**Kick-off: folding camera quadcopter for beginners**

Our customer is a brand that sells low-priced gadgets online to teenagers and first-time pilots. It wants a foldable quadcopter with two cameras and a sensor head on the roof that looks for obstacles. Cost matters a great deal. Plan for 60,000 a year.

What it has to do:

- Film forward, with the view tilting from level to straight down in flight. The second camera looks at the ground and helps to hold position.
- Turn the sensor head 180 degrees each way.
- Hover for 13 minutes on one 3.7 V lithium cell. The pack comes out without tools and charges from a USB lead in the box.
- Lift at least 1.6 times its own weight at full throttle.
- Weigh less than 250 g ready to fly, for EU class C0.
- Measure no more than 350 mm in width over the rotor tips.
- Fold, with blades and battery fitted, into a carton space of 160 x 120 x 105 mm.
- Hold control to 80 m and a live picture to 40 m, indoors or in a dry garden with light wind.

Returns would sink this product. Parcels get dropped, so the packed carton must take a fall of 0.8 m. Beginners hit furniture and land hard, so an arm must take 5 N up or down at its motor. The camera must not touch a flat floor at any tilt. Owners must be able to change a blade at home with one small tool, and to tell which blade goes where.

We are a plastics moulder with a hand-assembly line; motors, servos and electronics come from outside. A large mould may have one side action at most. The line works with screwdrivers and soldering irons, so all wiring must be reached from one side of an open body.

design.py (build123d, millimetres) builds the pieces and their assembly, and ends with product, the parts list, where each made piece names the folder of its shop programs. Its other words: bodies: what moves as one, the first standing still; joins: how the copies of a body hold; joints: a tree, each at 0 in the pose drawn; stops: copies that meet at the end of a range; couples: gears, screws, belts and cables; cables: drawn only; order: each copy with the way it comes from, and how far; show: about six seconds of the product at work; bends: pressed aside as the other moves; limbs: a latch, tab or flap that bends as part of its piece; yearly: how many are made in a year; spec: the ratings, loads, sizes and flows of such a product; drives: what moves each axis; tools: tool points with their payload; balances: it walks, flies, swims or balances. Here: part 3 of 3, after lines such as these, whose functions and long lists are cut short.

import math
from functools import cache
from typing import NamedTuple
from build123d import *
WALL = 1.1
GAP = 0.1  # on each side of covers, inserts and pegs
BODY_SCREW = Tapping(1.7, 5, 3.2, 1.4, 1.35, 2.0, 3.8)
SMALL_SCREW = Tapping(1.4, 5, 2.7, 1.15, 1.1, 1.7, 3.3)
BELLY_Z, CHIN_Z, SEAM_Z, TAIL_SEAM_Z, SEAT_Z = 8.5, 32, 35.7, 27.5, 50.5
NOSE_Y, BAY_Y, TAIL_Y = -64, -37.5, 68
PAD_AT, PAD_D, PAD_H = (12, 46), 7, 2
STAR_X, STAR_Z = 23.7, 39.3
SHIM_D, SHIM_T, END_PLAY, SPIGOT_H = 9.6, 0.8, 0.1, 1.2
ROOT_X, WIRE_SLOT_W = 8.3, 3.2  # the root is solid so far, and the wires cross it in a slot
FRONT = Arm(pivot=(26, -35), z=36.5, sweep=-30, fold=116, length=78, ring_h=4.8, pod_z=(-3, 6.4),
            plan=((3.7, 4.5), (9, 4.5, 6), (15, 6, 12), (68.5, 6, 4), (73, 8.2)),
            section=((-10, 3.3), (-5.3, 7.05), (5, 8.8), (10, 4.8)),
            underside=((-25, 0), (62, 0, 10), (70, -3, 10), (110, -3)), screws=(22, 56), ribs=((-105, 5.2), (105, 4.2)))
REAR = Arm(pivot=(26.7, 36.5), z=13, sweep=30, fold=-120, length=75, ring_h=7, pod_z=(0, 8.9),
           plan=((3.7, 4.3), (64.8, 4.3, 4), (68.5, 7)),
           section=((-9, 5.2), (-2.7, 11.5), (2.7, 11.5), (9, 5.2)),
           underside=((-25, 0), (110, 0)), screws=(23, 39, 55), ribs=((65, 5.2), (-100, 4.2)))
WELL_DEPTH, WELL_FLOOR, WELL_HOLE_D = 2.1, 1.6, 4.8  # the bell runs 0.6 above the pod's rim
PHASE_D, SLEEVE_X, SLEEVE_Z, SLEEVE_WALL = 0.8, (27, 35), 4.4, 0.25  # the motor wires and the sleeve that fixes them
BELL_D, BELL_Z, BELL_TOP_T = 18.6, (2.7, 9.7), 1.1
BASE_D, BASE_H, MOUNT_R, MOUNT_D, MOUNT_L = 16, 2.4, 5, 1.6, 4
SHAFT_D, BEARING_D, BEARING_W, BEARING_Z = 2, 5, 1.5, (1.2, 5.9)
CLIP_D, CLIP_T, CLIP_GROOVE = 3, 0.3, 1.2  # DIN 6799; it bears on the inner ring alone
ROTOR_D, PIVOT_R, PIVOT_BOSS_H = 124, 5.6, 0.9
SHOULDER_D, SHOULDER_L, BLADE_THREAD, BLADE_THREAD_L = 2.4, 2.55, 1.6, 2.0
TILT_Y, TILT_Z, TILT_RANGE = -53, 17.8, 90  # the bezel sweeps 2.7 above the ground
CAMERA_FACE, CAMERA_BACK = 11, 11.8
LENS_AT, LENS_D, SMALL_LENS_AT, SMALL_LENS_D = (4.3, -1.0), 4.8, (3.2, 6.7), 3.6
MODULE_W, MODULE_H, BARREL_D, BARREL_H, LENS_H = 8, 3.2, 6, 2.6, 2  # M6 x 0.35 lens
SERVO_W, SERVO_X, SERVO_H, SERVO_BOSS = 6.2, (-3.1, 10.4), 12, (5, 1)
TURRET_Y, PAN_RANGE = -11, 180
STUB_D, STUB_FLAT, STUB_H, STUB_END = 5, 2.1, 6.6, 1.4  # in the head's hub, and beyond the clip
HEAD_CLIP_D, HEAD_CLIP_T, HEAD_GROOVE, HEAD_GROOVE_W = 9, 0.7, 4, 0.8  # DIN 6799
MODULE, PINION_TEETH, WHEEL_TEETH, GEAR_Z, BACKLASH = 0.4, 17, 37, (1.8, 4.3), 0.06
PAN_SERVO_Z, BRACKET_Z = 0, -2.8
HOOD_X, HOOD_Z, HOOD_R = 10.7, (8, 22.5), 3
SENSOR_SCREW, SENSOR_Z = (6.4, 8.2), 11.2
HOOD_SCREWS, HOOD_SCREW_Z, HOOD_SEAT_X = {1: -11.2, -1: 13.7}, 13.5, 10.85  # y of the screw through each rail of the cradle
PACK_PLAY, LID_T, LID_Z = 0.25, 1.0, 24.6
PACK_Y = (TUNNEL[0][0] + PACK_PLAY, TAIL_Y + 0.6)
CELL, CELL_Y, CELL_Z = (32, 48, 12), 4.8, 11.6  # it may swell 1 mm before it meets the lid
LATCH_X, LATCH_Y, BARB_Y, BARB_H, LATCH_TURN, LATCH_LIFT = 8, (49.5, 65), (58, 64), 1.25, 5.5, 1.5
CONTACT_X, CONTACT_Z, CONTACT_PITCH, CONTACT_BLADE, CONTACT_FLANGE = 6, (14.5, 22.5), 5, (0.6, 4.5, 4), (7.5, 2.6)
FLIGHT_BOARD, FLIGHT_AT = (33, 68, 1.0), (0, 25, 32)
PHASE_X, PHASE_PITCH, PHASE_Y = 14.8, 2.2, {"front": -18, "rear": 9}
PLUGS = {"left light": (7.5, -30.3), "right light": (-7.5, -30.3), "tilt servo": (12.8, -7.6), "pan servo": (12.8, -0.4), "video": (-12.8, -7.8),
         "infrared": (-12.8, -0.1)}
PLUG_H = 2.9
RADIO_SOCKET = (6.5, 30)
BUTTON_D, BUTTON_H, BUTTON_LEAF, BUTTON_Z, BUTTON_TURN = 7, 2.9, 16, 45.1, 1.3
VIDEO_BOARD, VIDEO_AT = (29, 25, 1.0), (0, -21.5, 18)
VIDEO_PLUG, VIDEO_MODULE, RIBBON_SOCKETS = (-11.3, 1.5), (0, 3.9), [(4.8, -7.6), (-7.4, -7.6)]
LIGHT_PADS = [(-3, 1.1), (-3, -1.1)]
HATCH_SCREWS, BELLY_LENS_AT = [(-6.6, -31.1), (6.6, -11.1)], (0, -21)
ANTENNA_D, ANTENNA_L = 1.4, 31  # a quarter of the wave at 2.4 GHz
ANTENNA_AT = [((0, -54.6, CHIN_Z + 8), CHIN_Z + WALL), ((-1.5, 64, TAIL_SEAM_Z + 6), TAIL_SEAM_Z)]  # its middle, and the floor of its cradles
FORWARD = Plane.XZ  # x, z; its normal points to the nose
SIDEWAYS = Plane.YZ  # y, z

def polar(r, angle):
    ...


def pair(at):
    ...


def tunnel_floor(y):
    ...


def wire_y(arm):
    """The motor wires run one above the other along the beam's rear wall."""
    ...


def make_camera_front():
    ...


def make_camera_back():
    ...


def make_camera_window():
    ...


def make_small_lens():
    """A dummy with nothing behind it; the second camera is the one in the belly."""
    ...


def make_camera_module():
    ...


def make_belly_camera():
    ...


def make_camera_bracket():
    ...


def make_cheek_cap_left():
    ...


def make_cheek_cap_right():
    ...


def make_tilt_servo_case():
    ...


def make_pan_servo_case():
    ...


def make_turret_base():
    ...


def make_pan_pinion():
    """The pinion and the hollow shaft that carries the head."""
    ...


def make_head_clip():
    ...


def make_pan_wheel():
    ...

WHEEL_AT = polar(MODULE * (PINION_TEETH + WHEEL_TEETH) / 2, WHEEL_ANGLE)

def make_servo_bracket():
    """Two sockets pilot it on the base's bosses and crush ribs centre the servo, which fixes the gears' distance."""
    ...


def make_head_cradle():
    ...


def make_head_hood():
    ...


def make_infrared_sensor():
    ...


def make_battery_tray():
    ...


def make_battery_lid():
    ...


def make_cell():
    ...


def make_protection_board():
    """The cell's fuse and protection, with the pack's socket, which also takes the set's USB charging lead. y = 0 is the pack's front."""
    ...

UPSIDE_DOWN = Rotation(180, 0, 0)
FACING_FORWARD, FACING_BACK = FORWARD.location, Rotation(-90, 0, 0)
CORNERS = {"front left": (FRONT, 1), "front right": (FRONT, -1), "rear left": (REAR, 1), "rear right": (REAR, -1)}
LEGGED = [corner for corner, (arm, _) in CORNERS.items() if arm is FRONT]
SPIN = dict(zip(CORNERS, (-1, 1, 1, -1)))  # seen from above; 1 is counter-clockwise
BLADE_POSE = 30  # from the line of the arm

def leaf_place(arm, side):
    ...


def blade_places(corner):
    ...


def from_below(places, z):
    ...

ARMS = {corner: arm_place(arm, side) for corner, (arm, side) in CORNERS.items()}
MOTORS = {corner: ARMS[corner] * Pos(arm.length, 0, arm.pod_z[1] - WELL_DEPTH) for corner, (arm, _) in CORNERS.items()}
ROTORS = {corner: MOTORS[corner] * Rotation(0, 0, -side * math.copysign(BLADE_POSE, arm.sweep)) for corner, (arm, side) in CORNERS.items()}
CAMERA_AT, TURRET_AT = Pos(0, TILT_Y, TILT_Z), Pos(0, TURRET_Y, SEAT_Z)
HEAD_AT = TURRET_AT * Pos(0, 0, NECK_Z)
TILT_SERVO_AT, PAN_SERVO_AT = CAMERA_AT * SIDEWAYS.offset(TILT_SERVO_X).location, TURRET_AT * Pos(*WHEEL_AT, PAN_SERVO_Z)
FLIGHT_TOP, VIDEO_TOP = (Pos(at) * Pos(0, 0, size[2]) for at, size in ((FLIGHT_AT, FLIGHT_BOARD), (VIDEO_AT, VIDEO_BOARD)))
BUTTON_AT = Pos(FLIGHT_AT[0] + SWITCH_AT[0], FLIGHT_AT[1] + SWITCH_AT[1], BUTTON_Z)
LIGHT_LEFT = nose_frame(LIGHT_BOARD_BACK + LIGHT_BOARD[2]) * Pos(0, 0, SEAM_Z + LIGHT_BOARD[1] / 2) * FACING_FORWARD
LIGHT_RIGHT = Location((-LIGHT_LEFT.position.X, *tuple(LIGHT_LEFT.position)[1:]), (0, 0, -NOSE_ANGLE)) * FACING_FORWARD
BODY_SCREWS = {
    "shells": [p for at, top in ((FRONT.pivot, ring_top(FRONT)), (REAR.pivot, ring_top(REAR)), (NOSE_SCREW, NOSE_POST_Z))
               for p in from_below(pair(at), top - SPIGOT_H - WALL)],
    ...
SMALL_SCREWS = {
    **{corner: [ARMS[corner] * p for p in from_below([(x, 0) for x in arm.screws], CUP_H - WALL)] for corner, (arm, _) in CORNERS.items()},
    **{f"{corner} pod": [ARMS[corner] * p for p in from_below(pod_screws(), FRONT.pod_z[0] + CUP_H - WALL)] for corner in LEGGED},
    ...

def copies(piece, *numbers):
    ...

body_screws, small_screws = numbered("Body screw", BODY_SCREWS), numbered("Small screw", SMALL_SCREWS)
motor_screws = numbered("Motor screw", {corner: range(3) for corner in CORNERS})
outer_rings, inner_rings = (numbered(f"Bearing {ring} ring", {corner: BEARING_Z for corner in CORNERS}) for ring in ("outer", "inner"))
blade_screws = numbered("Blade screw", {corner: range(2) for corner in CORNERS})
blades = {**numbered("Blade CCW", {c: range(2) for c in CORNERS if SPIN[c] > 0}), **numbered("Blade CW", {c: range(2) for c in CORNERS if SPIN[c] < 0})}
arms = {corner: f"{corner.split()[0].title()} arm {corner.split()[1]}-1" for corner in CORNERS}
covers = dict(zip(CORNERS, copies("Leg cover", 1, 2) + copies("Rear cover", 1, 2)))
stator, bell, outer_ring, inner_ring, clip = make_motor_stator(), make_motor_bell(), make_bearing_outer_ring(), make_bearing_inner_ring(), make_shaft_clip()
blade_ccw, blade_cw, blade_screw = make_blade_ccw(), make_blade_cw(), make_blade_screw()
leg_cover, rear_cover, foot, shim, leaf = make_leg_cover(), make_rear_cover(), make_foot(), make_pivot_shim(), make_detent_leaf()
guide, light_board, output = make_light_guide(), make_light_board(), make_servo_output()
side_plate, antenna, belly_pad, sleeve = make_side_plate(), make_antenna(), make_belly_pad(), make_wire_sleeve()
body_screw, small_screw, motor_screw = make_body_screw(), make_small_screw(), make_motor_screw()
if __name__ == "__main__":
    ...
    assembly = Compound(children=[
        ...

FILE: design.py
        *[place * Pos(0, 0, -SHIM_T) * shim for place in ARMS.values()],  # Pivot shim
        *[leaf_place(arm, s) * leaf for arm, s in CORNERS.values()],  # Detent leaf
        *[place * stator for place in MOTORS.values()],  # Motor stator
        *[place * bell for place in ROTORS.values()],  # Motor bell
        *[place * Pos(0, 0, z) * outer_ring for place in MOTORS.values() for z in BEARING_Z],  # Bearing outer ring
        *[place * Pos(0, 0, z) * inner_ring for place in MOTORS.values() for z in BEARING_Z],  # Bearing inner ring
        *[place * Pos(0, 0, BEARING_Z[0] - CLIP_T) * clip for place in MOTORS.values()],  # Shaft clip
        *[place * p * motor_screw for place in MOTORS.values() for p in from_below([polar(MOUNT_R, a) for a in (0, 120, 240)], -WELL_FLOOR)],  # Motor screw
        *[place * Pos(0, 0, GAP) * blade_ccw for c in CORNERS if SPIN[c] > 0 for place in blade_places(c)],  # Blade CCW
        *[place * Pos(0, 0, GAP) * blade_cw for c in CORNERS if SPIN[c] < 0 for place in blade_places(c)],  # Blade CW
        *[place * blade_screw for c in CORNERS for place in blade_places(c)],  # Blade screw
        CAMERA_AT * make_camera_bracket(),  # Camera bracket-1
        CAMERA_AT * make_cheek_cap_left(),  # Cheek cap left-1
        CAMERA_AT * make_cheek_cap_right(),  # Cheek cap right-1
        CAMERA_AT * make_camera_front(),  # Camera front-1
        CAMERA_AT * make_camera_back(),  # Camera back-1
        CAMERA_AT * FORWARD.offset(CAMERA_FACE).location * make_camera_window(),  # Camera window-1
        CAMERA_AT * FACING_FORWARD * Pos(*SMALL_LENS_AT, CAMERA_FACE - 0.3) * make_small_lens(),  # Small lens-1
        CAMERA_AT * FACING_FORWARD * Pos(*LENS_AT, CAMERA_FACE - 1.2 * WALL) * make_camera_module(),  # Camera module-1
        Pos(*BELLY_LENS_AT, BELLY_Z + WALL) * UPSIDE_DOWN * make_belly_camera(),  # Belly camera-1
        TILT_SERVO_AT * make_tilt_servo_case(),  # Tilt servo case-1
        TILT_SERVO_AT * output,  # Tilt servo output-1
        TURRET_AT * make_turret_base(),  # Turret base-1
        TURRET_AT * Pos(0, 0, BRACKET_Z) * make_servo_bracket(),  # Servo bracket-1
        PAN_SERVO_AT * make_pan_servo_case(),  # Pan servo case-1
        PAN_SERVO_AT * output,  # Pan servo output-1
        TURRET_AT * Pos(*WHEEL_AT, GEAR_Z[0]) * make_pan_wheel(),  # Pan wheel-1
        TURRET_AT * make_pan_pinion(),  # Pan pinion-1
        HEAD_AT * make_head_cradle(),  # Head cradle-1
        HEAD_AT * Pos(0, 0, STUB_H) * Rotation(0, 0, 90) * make_head_clip(),  # Head clip-1
        HEAD_AT * make_head_hood(),  # Head hood-1
        *[HEAD_AT * Rotation(0, 0, turn) * SIDEWAYS.offset(HOOD_X - 0.04).location * side_plate for turn in (0, 180)],  # Side plate
        HEAD_AT * Pos(0, 0, SENSOR_Z) * make_infrared_sensor(),  # Infrared sensor-1
        Pos() * make_battery_tray(),  # Battery tray-1
        Pos(0, 0, LID_Z) * make_battery_lid(),  # Battery lid-1
        Pos(0, CELL_Y, CELL_Z) * make_cell(),  # Cell-1
        Pos(0, PACK_Y[0], CONTACT_Z[0]) * make_protection_board(),  # Protection board-1
        *[place * body_screw for group in BODY_SCREWS.values() for place in group],  # Body screw
        *[place * small_screw for group in SMALL_SCREWS.values() for place in group],  # Small screw
    ])

# ======== Product ========
ORANGE, BLACK, GREEN = "#ff4f1a plastic", "#2a2a2c plastic", "#5cf5b8 plastic"
ORANGE_PIECES = ("Lower shell", "Upper shell", "Belly cover", "Front arm left", "Front arm right", "Rear arm left", "Rear arm right", "Leg cover",
                 "Rear cover", "Battery tray", "Battery lid")
BLACK_PIECES = ("Nose band", "Power button", "Camera bracket", "Cheek cap left", "Cheek cap right", "Camera front", "Camera back", "Turret base",
                "Servo bracket", "Head cradle", "Head hood", "Side plate")
UP, DOWN, AHEAD, BEHIND = [0, 0, 1], [0, 0, -1], [0, -1, 0], [0, 1, 0]
MOTOR = "brushless outrunner motor 1503, 4200 rpm/V, 3.7 V, 4.3 A"  # hovers at 7,900 rpm and 2.1 A
FULL_THRUST = 0.84  # of one rotor at 10,800 rpm; the four then lift 1.9 times the weight
TILT_SERVO, PAN_SERVO = (f"micro servo 1.7 g {lugs} lugs, 180 degrees, 3.7 V, 15 mN m" for lugs in ("without", "with"))
MOTOR_BEARING, TACTILE_SWITCH = "ball bearing 682, 2 x 5 x 1.5", "tactile switch 6 x 6 x 4.3, 2.6 N, 12 V 50 mA"


def made(name, material, finish, **more):
    return {name: {"folder": name.lower().replace(" ", "_"), "material": material, "finish": finish, **more}}


def bought(name, sold_as, material, finish, grams, **more):
    return {name: {"bought": sold_as, "material": material, "finish": finish, "grams": grams, **more}}


def thread(male, at, z0, z1):
    return {"male": male, "d": MOUNT_D, "pitch": 0.35, "from": [*at, z0], "to": [*at, z1]}


def spot(place, *point):
    return list((place * Pos(*point)).position)


def way(place, *direction):
    return list(Vector(spot(place, *direction)) - place.position)


def put(names, direction=None, travel=30, **more):
    return {"put": [names] if isinstance(names, str) else names, **({"from": direction, "travel": travel} if direction else {}), **more}


pieces = {
    **{k: v for name in ORANGE_PIECES for k, v in made(name, "ABS", ORANGE).items()},
    **{k: v for name in BLACK_PIECES for k, v in made(name, "ABS", BLACK).items()},
    **made("Light guide", "PC", GREEN),
    **made("Chevron left", "PC", "#c9e896 plastic"),
    **made("Chevron right", "PC", "#c9e896 plastic"),
    **made("Camera window", "acrylic", "#4b4b4d plastic"),
    **made("Small lens", "acrylic", "#5a5057 plastic"),
    **made("Foot", "rubber NBR", "black rubber"),
    **made("Pivot shim", "acetal (POM)", "white plastic"),
    **made("Detent leaf", "stainless spring steel 301", "stainless steel", flexible=True),
    **made("Pan pinion", "PA6", "white plastic"),
    **made("Pan wheel", "acetal (POM)", "white plastic"),
    **made("Blade CCW", "PA6", "#8c8c8e plastic"),
    **made("Blade CW", "PA6", "#8c8c8e plastic"),
    **made("Blade screw", "cold-heading steel C10C", "nickel", threads=[thread(True, (0, 0), 0, -BLADE_THREAD_L)]),
    **made("Flight board", "FR4", "#1d4f91 plastic"),
    **made("Video board", "FR4", "black plastic"),
    **made("Light board", "FR4", "white plastic"),
    **bought("Motor stator", MOTOR, "electrical steel M270-35A", "copper", 3.6, threads=[thread(False, polar(MOUNT_R, a), 0, BASE_H) for a in (0, 120, 240)]),
    **bought("Motor bell", MOTOR, "aluminium 6061-T6", "aluminium", 3.0,
             threads=[thread(False, at, BELL_Z[1] + PIVOT_BOSS_H, BELL_Z[1] - BELL_TOP_T) for at in pair((PIVOT_R, 0))]),
    **bought("Bearing outer ring", MOTOR_BEARING, "bearing steel 100Cr6", "steel", 0.09),
    **bought("Bearing inner ring", MOTOR_BEARING, "bearing steel 100Cr6", "steel", 0.06),
    **bought("Shaft clip", f"E-clip to DIN 6799, size {CLIP_GROOVE}", "spring steel", "blackened steel", 0.01),
    **bought("Tilt servo case", TILT_SERVO, "ABS", "#26408b plastic", 1.6),
    **bought("Tilt servo output", TILT_SERVO, "acetal (POM)", "white plastic", 0.1),
    **bought("Pan servo case", PAN_SERVO, "ABS", "#26408b plastic", 1.6),
    **bought("Pan servo output", PAN_SERVO, "acetal (POM)", "white plastic", 0.1),
    **bought("Camera module", "camera module 1280 x 720 with JPEG encoder, clock, M6 lens and 15-way ribbon, 3.3 V 0.2 W", "PC", "#7d8287 plastic", 0.5),
    **bought("Belly camera", "camera module 320 x 240 with SPI output, M6 lens and 15-way ribbon, 3.3 V 0.1 W", "PC", "#7d8287 plastic", 0.5),
    **bought("Infrared sensor", "infrared obstacle sensor module, 3 to 5 V 0.1 W", "FR4", "black plastic", 0.9),
    **bought("Cell", "lithium-ion pouch cell 123248 in a PET sleeve, 3.7 V 2000 mAh 10C", "aluminium 1050-H14", "aluminium", 35),
    **bought("Protection board", "1S protection module 20 A with fuse, thermistor and 2-pole T socket", "FR4", "black plastic", 1.4),
    **bought("Contact block", "2-pole T plug 20 A, 5 mm pitch, for board mounting", "brass C260", "brass", 1.1),
    **bought("Power switch", TACTILE_SWITCH, "PA6", "black plastic", 0.17),
    **bought("Switch plunger", TACTILE_SWITCH, "PA6", "black plastic", 0.03),
    **bought("Barometer foam", "self-adhesive open-cell foam cap", "foam", "dark grey foam", 0.01),
    **bought("Wire sleeve", "adhesive-lined heat-shrink sleeve 3 mm", "PVC", "black rubber", 0.02),
    **bought("Antenna", "2.4 GHz quarter-wave whip antenna on a coaxial lead", "brass C260", "black rubber", 0.3),
    **bought("Motor screw", f"washer-head screw M{MOUNT_D} x {MOUNT_L} with nylon locking patch", "cold-heading steel C10C", "zinc steel", 0.15,
             threads=[thread(True, (0, 0), 0, -MOUNT_L)]),
    "Belly pad": {"bought": f"FOOT {PAD_D}x{PAD_H}"},
    "Head clip": {"bought": f"DIN6799 {HEAD_GROOVE}"},
    "Body screw": {"bought": f"TAPPING {BODY_SCREW.d}x{BODY_SCREW.length}"},
    "Small screw": {"bought": f"TAPPING {SMALL_SCREW.d}x{SMALL_SCREW.length}"},
}

bodies = {
    "fuselage": ["Lower shell-1"],
    "camera": ["Camera front-1", "Camera back-1", "Camera window-1", "Small lens-1", "Camera module-1", "Tilt servo case-1", *small_screws["camera"]],
    "head": ["Pan pinion-1", "Head cradle-1", "Head clip-1", "Head hood-1", *copies("Side plate", 1, 2), "Infrared sensor-1", *small_screws["sensor"],
             *small_screws["hood"]],
    "pan wheel": ["Pan wheel-1", "Pan servo output-1", *small_screws["pan wheel"]],
    "battery": ["Battery tray-1", "Battery lid-1", "Cell-1", "Protection board-1"],
}
joins = [
    *([name, "Nose band-1", "glue"] for name in copies("Light guide", 1, 2)),
    *([name, "Upper shell-1", "glue"] for name in ("Chevron left-1", "Chevron right-1")),
    *([name, "Lower shell-1", "glue"] for name in (*copies("Belly pad", 1, 2), *copies("Light board", 1, 2), *copies("Antenna", 1, 2))),
    ["Belly pad-3", "Belly cover-1", "glue"], ["Contact block-1", "Flight board-1", "solder"],
    ["Power button-1", "Upper shell-1", "glue"], ["Power switch-1", "Flight board-1", "solder"], ["Barometer foam-1", "Flight board-1", "glue"],
    ["Belly camera-1", "Belly cover-1", "glue"], *([name, "Camera front-1", "glue"] for name in ("Camera module-1", "Camera window-1", "Small lens-1")),
    *([name, "Camera bracket-1", "glue"] for name in ("Cheek cap left-1", "Cheek cap right-1")),
    ["Head clip-1", "Pan pinion-1", "snap"], *([name, "Head hood-1", "glue"] for name in copies("Side plate", 1, 2)),
    ["Battery lid-1", "Battery tray-1", "weld"],  # ultrasonic
    ["Cell-1", "Battery tray-1", "glue"], ["Tilt servo case-1", "Camera back-1", "glue"],
    ["Foot-1", "Leg cover-1", "glue"], ["Foot-2", "Leg cover-2", "glue"],
]
joints = [
    {"name": "camera tilt", "type": "hinge", "on": "fuselage", "moves": "camera", "at": spot(CAMERA_AT), "axis": [1, 0, 0], "range": [0, TILT_RANGE]},
    {"name": "turret pan", "type": "hinge", "on": "fuselage", "moves": "head", "at": spot(HEAD_AT), "axis": UP, "range": [-PAN_RANGE, PAN_RANGE]},
    {"name": "pan servo", "type": "hinge", "on": "fuselage", "moves": "pan wheel", "at": spot(PAN_SERVO_AT), "axis": UP},
    {"name": "battery", "type": "slide", "on": "fuselage", "moves": "battery", "at": [0, TAIL_Y, CONTACT_Z[0]], "axis": BEHIND, "range": [0, 75],
     "comes_out": True,
     "after": {"battery latch": LATCH_TURN}},
]
drives = [
    {"joint": "camera tilt", "by": ["Tilt servo output-1", "Tilt servo case-1"], "rated": 0.007, "peak": 0.015, "speed": 60},
    {"joint": "turret pan", "by": ["Pan servo case-1", "Pan servo output-1"], "rated": 0.003, "peak": 0.006, "speed": 360},
]
stops, bends, arm_steps, FOLDED = [], [], [], {}
BLADE_SWING = 135  # until it meets the other blade
BLADE_SPLAY = 19  # for folding, both blades are laid back along the arm, so far outward
for n, (corner, (arm, side)) in enumerate(CORNERS.items(), 1):
    stator_n, bell_n, clip_n, leaf_n, sleeve_n = (f"{piece}-{n}" for piece in ("Motor stator", "Motor bell", "Shaft clip", "Detent leaf", "Wire sleeve"))
    feet, turn = [f"Foot-{n}"] * (arm is FRONT), side * math.copysign(1, arm.fold)
    cover_screws, leg_screws = small_screws[corner] + small_screws.get(f"{corner} pod", []), small_screws.get(f"{corner} leg", [])
    bodies[f"{corner} arm"] = [arms[corner], covers[corner], stator_n, sleeve_n, *feet, *outer_rings[corner], *motor_screws[corner], *cover_screws, *leg_screws]
    bodies[f"{corner} rotor"] = [bell_n, clip_n, *inner_rings[corner], *blade_screws[corner]]
    joins += [[ring, stator_n, "press"] for ring in outer_rings[corner]] + [[ring, bell_n, "press"] for ring in inner_rings[corner]]
    joins += [[clip_n, bell_n, "snap"], [sleeve_n, arms[corner], "glue"]]
    # Nothing locks a fold: its "after" is the sequence in which a hand folds the aircraft
    FOLDED[corner] = {f"{corner} rotor": 90 + turn * (BLADE_SPLAY - BLADE_POSE), f"{corner} blade 1": 90, f"{corner} blade 2": -90}
    joints += [
        {"name": f"{corner} fold", "type": "hinge", "on": "fuselage", "moves": f"{corner} arm", "at": spot(ARMS[corner]), "axis": [0, 0, turn],
         "range": [0, abs(arm.fold)],
         "holds_by": [leaf_n, arms[corner]], "after": FOLDED[corner], "lifted": True},
        {"name": f"{corner} rotor", "type": "hinge", "on": f"{corner} arm", "moves": f"{corner} rotor", "at": spot(MOTORS[corner]), "axis": UP},
    ]
    for k, (name, place) in enumerate(zip(blades[corner], blade_places(corner)), 1):
        bodies[f"{corner} blade {k}"] = [name]
        joints.append({"name": f"{corner} blade {k}", "type": "hinge", "on": f"{corner} rotor", "moves": f"{corner} blade {k}", "at": spot(place),
                       "axis": UP, "range": [-BLADE_SWING, BLADE_SWING]})
    drives.append({"joint": f"{corner} rotor", "by": [stator_n, bell_n], "rated": 0.006, "peak": 0.009, "speed": 10800 * 6})
    shell = "Upper shell-1" if arm is FRONT else "Lower shell-1"
    stops += [{"joint": f"{corner} fold", "at": angle, "between": [arms[corner], shell]} for angle in (0, abs(arm.fold))]
    bends.append([leaf_n, arms[corner]])
    motor_steps = [put(stator_n), *(put([outer, inner], direction, 10)
                                    for outer, inner, direction in zip(outer_rings[corner], inner_rings[corner], (DOWN, UP))),
                   put(bell_n, UP, 12), put(clip_n, path=[way(MOTORS[corner], -CLIP_D, 0, 0), [0, 0, -5]])]
    arm_steps += [
        {"group": f"{corner} motor", "steps": motor_steps},  # its maker does these steps
        {"group": f"{corner} arm", "steps": [put(arms[corner]), put(f"@{corner} motor", UP), put(motor_screws[corner], DOWN), put(sleeve_n, DOWN),
                                            put(covers[corner], DOWN), put(cover_screws, DOWN), *(put(s, UP) for s in leg_screws),
                                            *(put(f, DOWN) for f in feet)]},
    ]
for corner in LEGGED:  # the legs pass the rear arms once those are folded
    behind = corner.replace("front", "rear")
    next(j for j in joints if j["name"] == f"{corner} fold")["after"] = {**FOLDED[behind], f"{behind} fold": abs(REAR.fold), **FOLDED[corner]}

order = [
    *arm_steps,

    {"group": "band", "steps": [put("Nose band-1"), put(copies("Light guide", 1, 2), BEHIND, 10)]},
    {"group": "belly", "steps": [put("Belly cover-1"), put("Belly camera-1", UP), put("Belly pad-3", DOWN)]},
    {"group": "camera", "steps": [put("Camera back-1"), put(["Tilt servo case-1", "Tilt servo output-1"], AHEAD),
                                  {"group": "camera front", "steps": [put("Camera front-1"), put("Camera module-1", BEHIND),
                                                                      put(["Camera window-1", "Small lens-1"], AHEAD)]},
                                  put("@camera front", AHEAD), put(small_screws["camera"], BEHIND)]},
    {"group": "camera mount", "steps": [put("Camera bracket-1"), put("@camera", DOWN), put("Cheek cap left-1", [1, 0, 0]),
                                        put("Cheek cap right-1", [-1, 0, 0])]},
    {"group": "hood", "steps": [put("Head hood-1"), put("Side plate-1", [1, 0, 0]), put("Side plate-2", [-1, 0, 0])]},
    {"group": "pan drive", "steps": [put("Servo bracket-1"), put(["Pan servo case-1", "Pan servo output-1"], UP), put(small_screws["pan servo"], UP),
                                     put("Pan wheel-1", UP), put(small_screws["pan wheel"], UP)]},
    # The bare end of the sensor's lead goes up the pinion and is soldered while the head is open
    {"group": "turret", "steps": [put("Turret base-1"), put("Pan pinion-1", DOWN), put("Head cradle-1", UP), put("Head clip-1", path=[[0, -5, 0], [0, 0, 20]]),
                                  put("@pan drive", DOWN), put(small_screws["servo bracket"], DOWN),
                                  put("Infrared sensor-1", UP), put(small_screws["sensor"], UP), put("@hood", UP),
                                  *(put(screw, [s, 0, 0]) for screw, s in zip(small_screws["hood"], HOOD_SCREWS))]},
    {"group": "top", "steps": [put("Upper shell-1"), put(["Chevron left-1", "Chevron right-1", "Power button-1"], DOWN), put("@turret", UP),
                               put(body_screws["turret"], DOWN)]},
    {"group": "flight board", "steps": [put("Flight board-1"), put(["Power switch-1", "Switch plunger-1"], UP), put("Barometer foam-1", UP),
                                        put("Contact block-1", DOWN)]},
    {"group": "pack", "steps": [put("Battery tray-1"), put("Protection board-1", UP), put("Cell-1", UP), put("Battery lid-1", UP)]},
    put("Lower shell-1"), put(copies("Belly pad", 1, 2), DOWN), put("@belly", DOWN), put(small_screws["belly"], DOWN),
    put("Video board-1", UP), put(body_screws["video board"], UP), put("@camera mount", DOWN), put(body_screws["camera"], UP),
    put(copies("Antenna", 1, 2), UP), put(copies("Light board", 1, 2), UP), put("@band", UP),
    put(copies("Pivot shim", 1, 2, 3, 4), UP), put(copies("Detent leaf", 1, 2, 3, 4), UP), *(put(f"@{corner} arm", UP, 45) for corner in reversed(CORNERS)),
    put("@flight board", UP), put(body_screws["flight board"], UP),
    # Every plug and ribbon goes in, and every motor wire is soldered, from above while the shell is open
    put("@top", UP, 40), put(body_screws["shells"], DOWN),
    put([name for corner in CORNERS for name in blades[corner]], UP), put([name for corner in CORNERS for name in blade_screws[corner]], UP),
    put("@pack", BEHIND, 80),
]

# ---- Wiring ----
WIRE_COLOURS = ("red", "black", "yellow", "white")
RIBBON_D, LEAD_D, BATTERY_WIRE_D = 0.3, 0.8, 2.3
RIBBON_X, TILT_LEAD_X = 2.4, -3  # in the slots of the camera and the chin


def on(body, place, at, heading):
    return [body, spot(place, *at), way(place, *heading)]


def fixed(at, heading):
    return ["fuselage", list(at), list(heading)]


def cable(d, colour, *through):
    return {"d": d, "finish": f"{colour} rubber", "through": list(through)}


def into_plug(name, shift=0):
    return fixed(spot(FLIGHT_TOP, PLUGS[name][0] + shift, PLUGS[name][1], PLUG_H), DOWN)


def into_socket(n, above=0):
    x, y = RIBBON_SOCKETS[n]
    return fixed(spot(VIDEO_TOP, x, y - 0.8, PLUG_H + above), DOWN)


def phase_wire(corner, k):
    """One of a motor's three wires, k = -1, 0 or 1: down through its seat, past the cover's bosses, round the hinge's boss, and into the board from above."""
    arm, side = CORNERS[corner]
    apart, floor = k * (PHASE_D + 0.05), arm.pod_z[1] - WELL_DEPTH
    in_arm = lambda s, y, z, heading=(-1, 0, 0): on(f"{corner} arm", ARMS[corner], (s, side * y, z), (heading[0], side * heading[1], heading[2]))
    in_body = lambda x, y, z, heading: fixed((side * x, y, z), (side * heading[0], *heading[1:]))
    hole_y = FLIGHT_AT[1] + PHASE_Y[corner.split()[0]] + k * PHASE_PITCH
    seat = [in_arm(arm.length - 6.6, apart, floor + 1.6, DOWN), in_arm(arm.length - 7.2, apart, floor - WELL_FLOOR, (-0.4, 0, -1)),
            in_arm(arm.length - 12.5, apart, floor - 3.4 + apart / 4)]
    beam = [in_arm(s, wire_y(arm), SLEEVE_Z + apart) for s in (arm.screws[-1], arm.screws[0])]
    slot = in_arm(ROOT_X, apart, arm.ring_h + 0.6, (-1, 0, 0.1))
    if arm is FRONT:
        rest = [in_arm(1.5, 4.2, 6.3 - apart, (-1, 0.7, 0)), in_body(22.5, -29.6, 42.4 - apart / 2, (-1, 0.1, -0.1)),
                in_body(18.5, -28 + apart, 42.3, (-1, 0.6, 0)), in_body(PHASE_X + apart, -20, 41, BEHIND),
                in_body(PHASE_X + apart, hole_y - 6, 39.5, (0, 1, -0.2))]
    else:
        rest = [in_arm(2, -3.8, 9.8 + apart, (-1, -0.8, 0.5)), in_body(24, 30.6 + apart, 26.8, (-1, -0.1, 0.6)),
                in_body(19.4, 30 + apart, 28.5, (-1, -0.1, 0.15)), in_body(17.3, 29 + 1.5 * apart, 32.5, UP), in_body(16, hole_y - 2.5, 38, (-0.5, 1, 0))]
    return cable(PHASE_D, WIRE_COLOURS[k + 1], *seat, *beam, slot, *rest, in_body(PHASE_X, hole_y, FLIGHT_TOP.position.Z, DOWN))


def light_wire(name, place, side, n):
    z = STAR_Z + 1.3 - 0.7 * n
    return cable(0.6, WIRE_COLOURS[n], on("fuselage", place, (*LIGHT_PADS[n], 0), DOWN), fixed((side * 15.5, -50.8, z), (-side, 0.4, 0)),
                 fixed((side * 9.5, -44.5, z), (-side * 0.3, 1, 0)), fixed((side * 9 + n - 0.5, -30, 39), BEHIND),
                 fixed((side * 8 + n - 0.5, -10, 40), BEHIND), into_plug(name, n - 0.5))


def video_wire(n):
    pin, (x, y) = 1.5 - n, PLUGS["video"]
    return cable(0.6, WIRE_COLOURS[n], fixed(spot(VIDEO_TOP, VIDEO_PLUG[0], VIDEO_PLUG[1] + pin, PLUG_H), UP), fixed((-11.5, -8, 40 - 0.7 * pin), BEHIND),
                 fixed((-11.2 - 0.7 * pin, 10, 40), BEHIND), fixed(spot(FLIGHT_TOP, x, y + pin, PLUG_H), DOWN))


def out_of_camera(x):
    """Round the camera's back and up through the chin; tilting down unwinds it."""
    return [on("camera", CAMERA_AT, (x, 9.4, -6.5), BEHIND), on("camera", CAMERA_AT, (x, 12.8, -3), UP), fixed((x, -39.6, CHIN_Z + 0.5), UP)]


def whip_end(n, side):
    return fixed(spot(Pos(ANTENNA_AT[n][0]), side * ANTENNA_L / 2, 0, 0), (side, 0, 0))


# Rails: VBAT, 3.7 V from the cell through its protection board and the contact block, 9 A in hover and 20 A at most;
#   VON, VBAT through the power latch's transistor; +3V3 of the flight board on VON, 0.5 A;
#   VAUX, 4.0 V and 0.9 A from a step-up converter on VON behind a 2 A fuse; +3V3 of the video board on VAUX, 0.6 A.
# Four motors: a controller and three half bridges each on VBAT (12 A against the motor's 4.3 A), three 26 AWG wires through the arm.
# Power button: works the latch. A long press drops VON without the processor's help; the throttle pulses end, and the bridges shut.
#   A lost radio link also stops the motors.
# Tilt and pan servos: VAUX and a pulse from the processor, a three-core lead each.  Two nose lights: VBAT and a transistor, two wires each.
# Infrared sensor: VAUX and one input, a three-core lead through the pinion.  Inertial sensor, barometer and radio: +3V3.
# Video board: VAUX and a serial line, a four-core lead.  Two cameras: its +3V3, a ribbon each.  Two antennas: a coaxial lead each.
cables = [
    *(phase_wire(corner, k) for corner in CORNERS for k in (-1, 0, 1)),
    *(light_wire(*light, n) for light in (("left light", LIGHT_LEFT, 1), ("right light", LIGHT_RIGHT, -1)) for n in (0, 1)),
    *(cable(BATTERY_WIRE_D, colour, *(["battery", [x, y, CELL_Z + CELL[2] / 2], AHEAD] for y in (CELL_Y, PACK_Y[0] + 6.1)))
      for x, colour in zip((8, -8), WIRE_COLOURS)),
    cable(RIBBON_D, "orange", on("camera", CAMERA_AT, (RIBBON_X, -4.4, LENS_AT[1] - MODULE_W / 2), DOWN),
          on("camera", CAMERA_AT, (RIBBON_X, -2.6, -6.6), BEHIND),
          *out_of_camera(RIBBON_X), fixed((RIBBON_X + 1, -35, CHIN_Z + 5), BEHIND), into_socket(0, 9), into_socket(0)),
    cable(RIBBON_D, "orange", fixed((0, BELLY_LENS_AT[1] - MODULE_W / 2, BELLY_Z + 6.6), AHEAD), fixed((RIBBON_SOCKETS[1][0], -33.6, VIDEO_AT[2] - 0.9), AHEAD),
          fixed((RIBBON_SOCKETS[1][0], -35.2, VIDEO_AT[2] + 0.5), UP), fixed((RIBBON_SOCKETS[1][0], -32.5, 28), BEHIND), into_socket(1)),
    cable(LEAD_D, "brown", on("camera", CAMERA_AT, (TILT_LEAD_X, 0, -SERVO_W / 2), DOWN), on("camera", CAMERA_AT, (TILT_LEAD_X, 3.6, -6.5), BEHIND),
          *out_of_camera(TILT_LEAD_X), fixed((-2.5, -33, 37), (0.1, 1, 0)), fixed((3, -8, 37.5), (0.2, 1, 0.1)), fixed((10, 13, 41), (0.5, 1, 0)),
          into_plug("tilt servo")),
    cable(LEAD_D, "brown", on("fuselage", PAN_SERVO_AT, (SERVO_X[1], 0, 2 - SERVO_H), (1, 0, 0)), fixed((11, -16, 41.5), BEHIND),
          fixed((11.5, 18, 43), BEHIND), into_plug("pan servo")),
    cable(LEAD_D, "grey", on("head", HEAD_AT, (0, 0, SENSOR_Z), DOWN), on("fuselage", TURRET_AT, (0, 0, BRACKET_Z - 1), DOWN),
          fixed((-2, -5, 42.5), (-0.4, 1, 0)), fixed((-11, 19, 43), (-0.3, 1, 0)), into_plug("infrared")),
    *(video_wire(n) for n in range(4)),
    cable(LEAD_D, "black", whip_end(0, -1), fixed((-15.5, -49.3, 41.6), (1, 0.2, 0)), fixed((-6.5, -41, 39), (0.3, 1, -0.4)),
          fixed(spot(VIDEO_TOP, VIDEO_MODULE[0] - 4.5, VIDEO_MODULE[1] + 4, 2.6), (0, 1, -0.1))),
    cable(LEAD_D, "black", whip_end(1, 1), fixed((14, 58.6, 36), (-1, -0.2, 0)), fixed(spot(FLIGHT_TOP, *RADIO_SOCKET, 1.6), (-1, -0.5, -0.1))),
]


def spin(turns):
    return {f"{corner} rotor": SPIN[corner] * 360 * turns for corner in CORNERS}


def blades_back(turns):
    """After so many turns, the rotors stand and the blades lie ready for folding."""
    return {joint: angle + spin(turns).get(joint, 0) for pose in FOLDED.values() for joint, angle in pose.items()}


product = {
    "name": "Folding dual-camera quadcopter with obstacle turret",
    "yearly": 60000,
    "pieces": pieces,
    "bodies": bodies,
    "joins": joins,
    "joints": joints,
    "stops": stops,
    "bends": bends,
    "couples": [{"follows": "pan servo", "drive": "turret pan", "ratio": -PINION_TEETH / WHEEL_TEETH, "between": ["Pan wheel-1", "Pan pinion-1"]}],
    "limbs": [
        {"name": "battery latch", "of": "Battery tray-1", "box": [[-LATCH_X - 0.4, LATCH_Y[0] + 0.5, BELLY_Z], [LATCH_X + 0.4, LATCH_Y[1] + 0.4, CELL_Z]],
         "at": [0, LATCH_Y[0], tunnel_floor(LATCH_Y[0]) + PACK_PLAY + WALL / 2], "axis": [1, 0, 0], "range": [0, LATCH_TURN]},
        {"name": "power button", "of": "Power button-1", "box": [[-BUTTON_D, 2.4 - BUTTON_LEAF, -10], [BUTTON_D, BUTTON_D, 5]],
         "at": spot(BUTTON_AT, 0, 2.4 - BUTTON_LEAF, WALL / 2), "axis": [-1, 0, 0], "range": [0, BUTTON_TURN], "with": ["Switch plunger-1"]},
    ],
    "drives": drives,
    "tools": [{"on": "Camera front-1", "at": spot(CAMERA_AT, LENS_AT[0], -CAMERA_FACE, LENS_AT[1]), "payload_kg": 0}],
    "balances": True,
    "cables": cables,
    "order": order,
    "show": [
        {"move": {**spin(2), "turret pan": -PAN_RANGE / 2}, "seconds": 1, "light": True},
        {"move": {**spin(7), "turret pan": PAN_RANGE, "camera tilt": TILT_RANGE}, "seconds": 2, "steady": True},
        {"move": {**spin(10), "turret pan": 0, "camera tilt": 0}, "seconds": 1.5},
        {"move": blades_back(10), "seconds": 0.7},
        *({"move": {f"{corner} fold": abs(arm.fold) for corner in CORNERS if CORNERS[corner][0] is arm}, "seconds": 0.8} for arm in (REAR, FRONT)),
    ],
    "spec": {
        "grams": 165, "volts": 3.7, "run_hours": 0.22,
        "watts": 34,  # the cell's 7.4 Wh over that time
        "loads": [{"on": stator, "newtons": FULL_THRUST, "way": UP} for stator in copies("Motor stator", 1, 3)],
    },
}
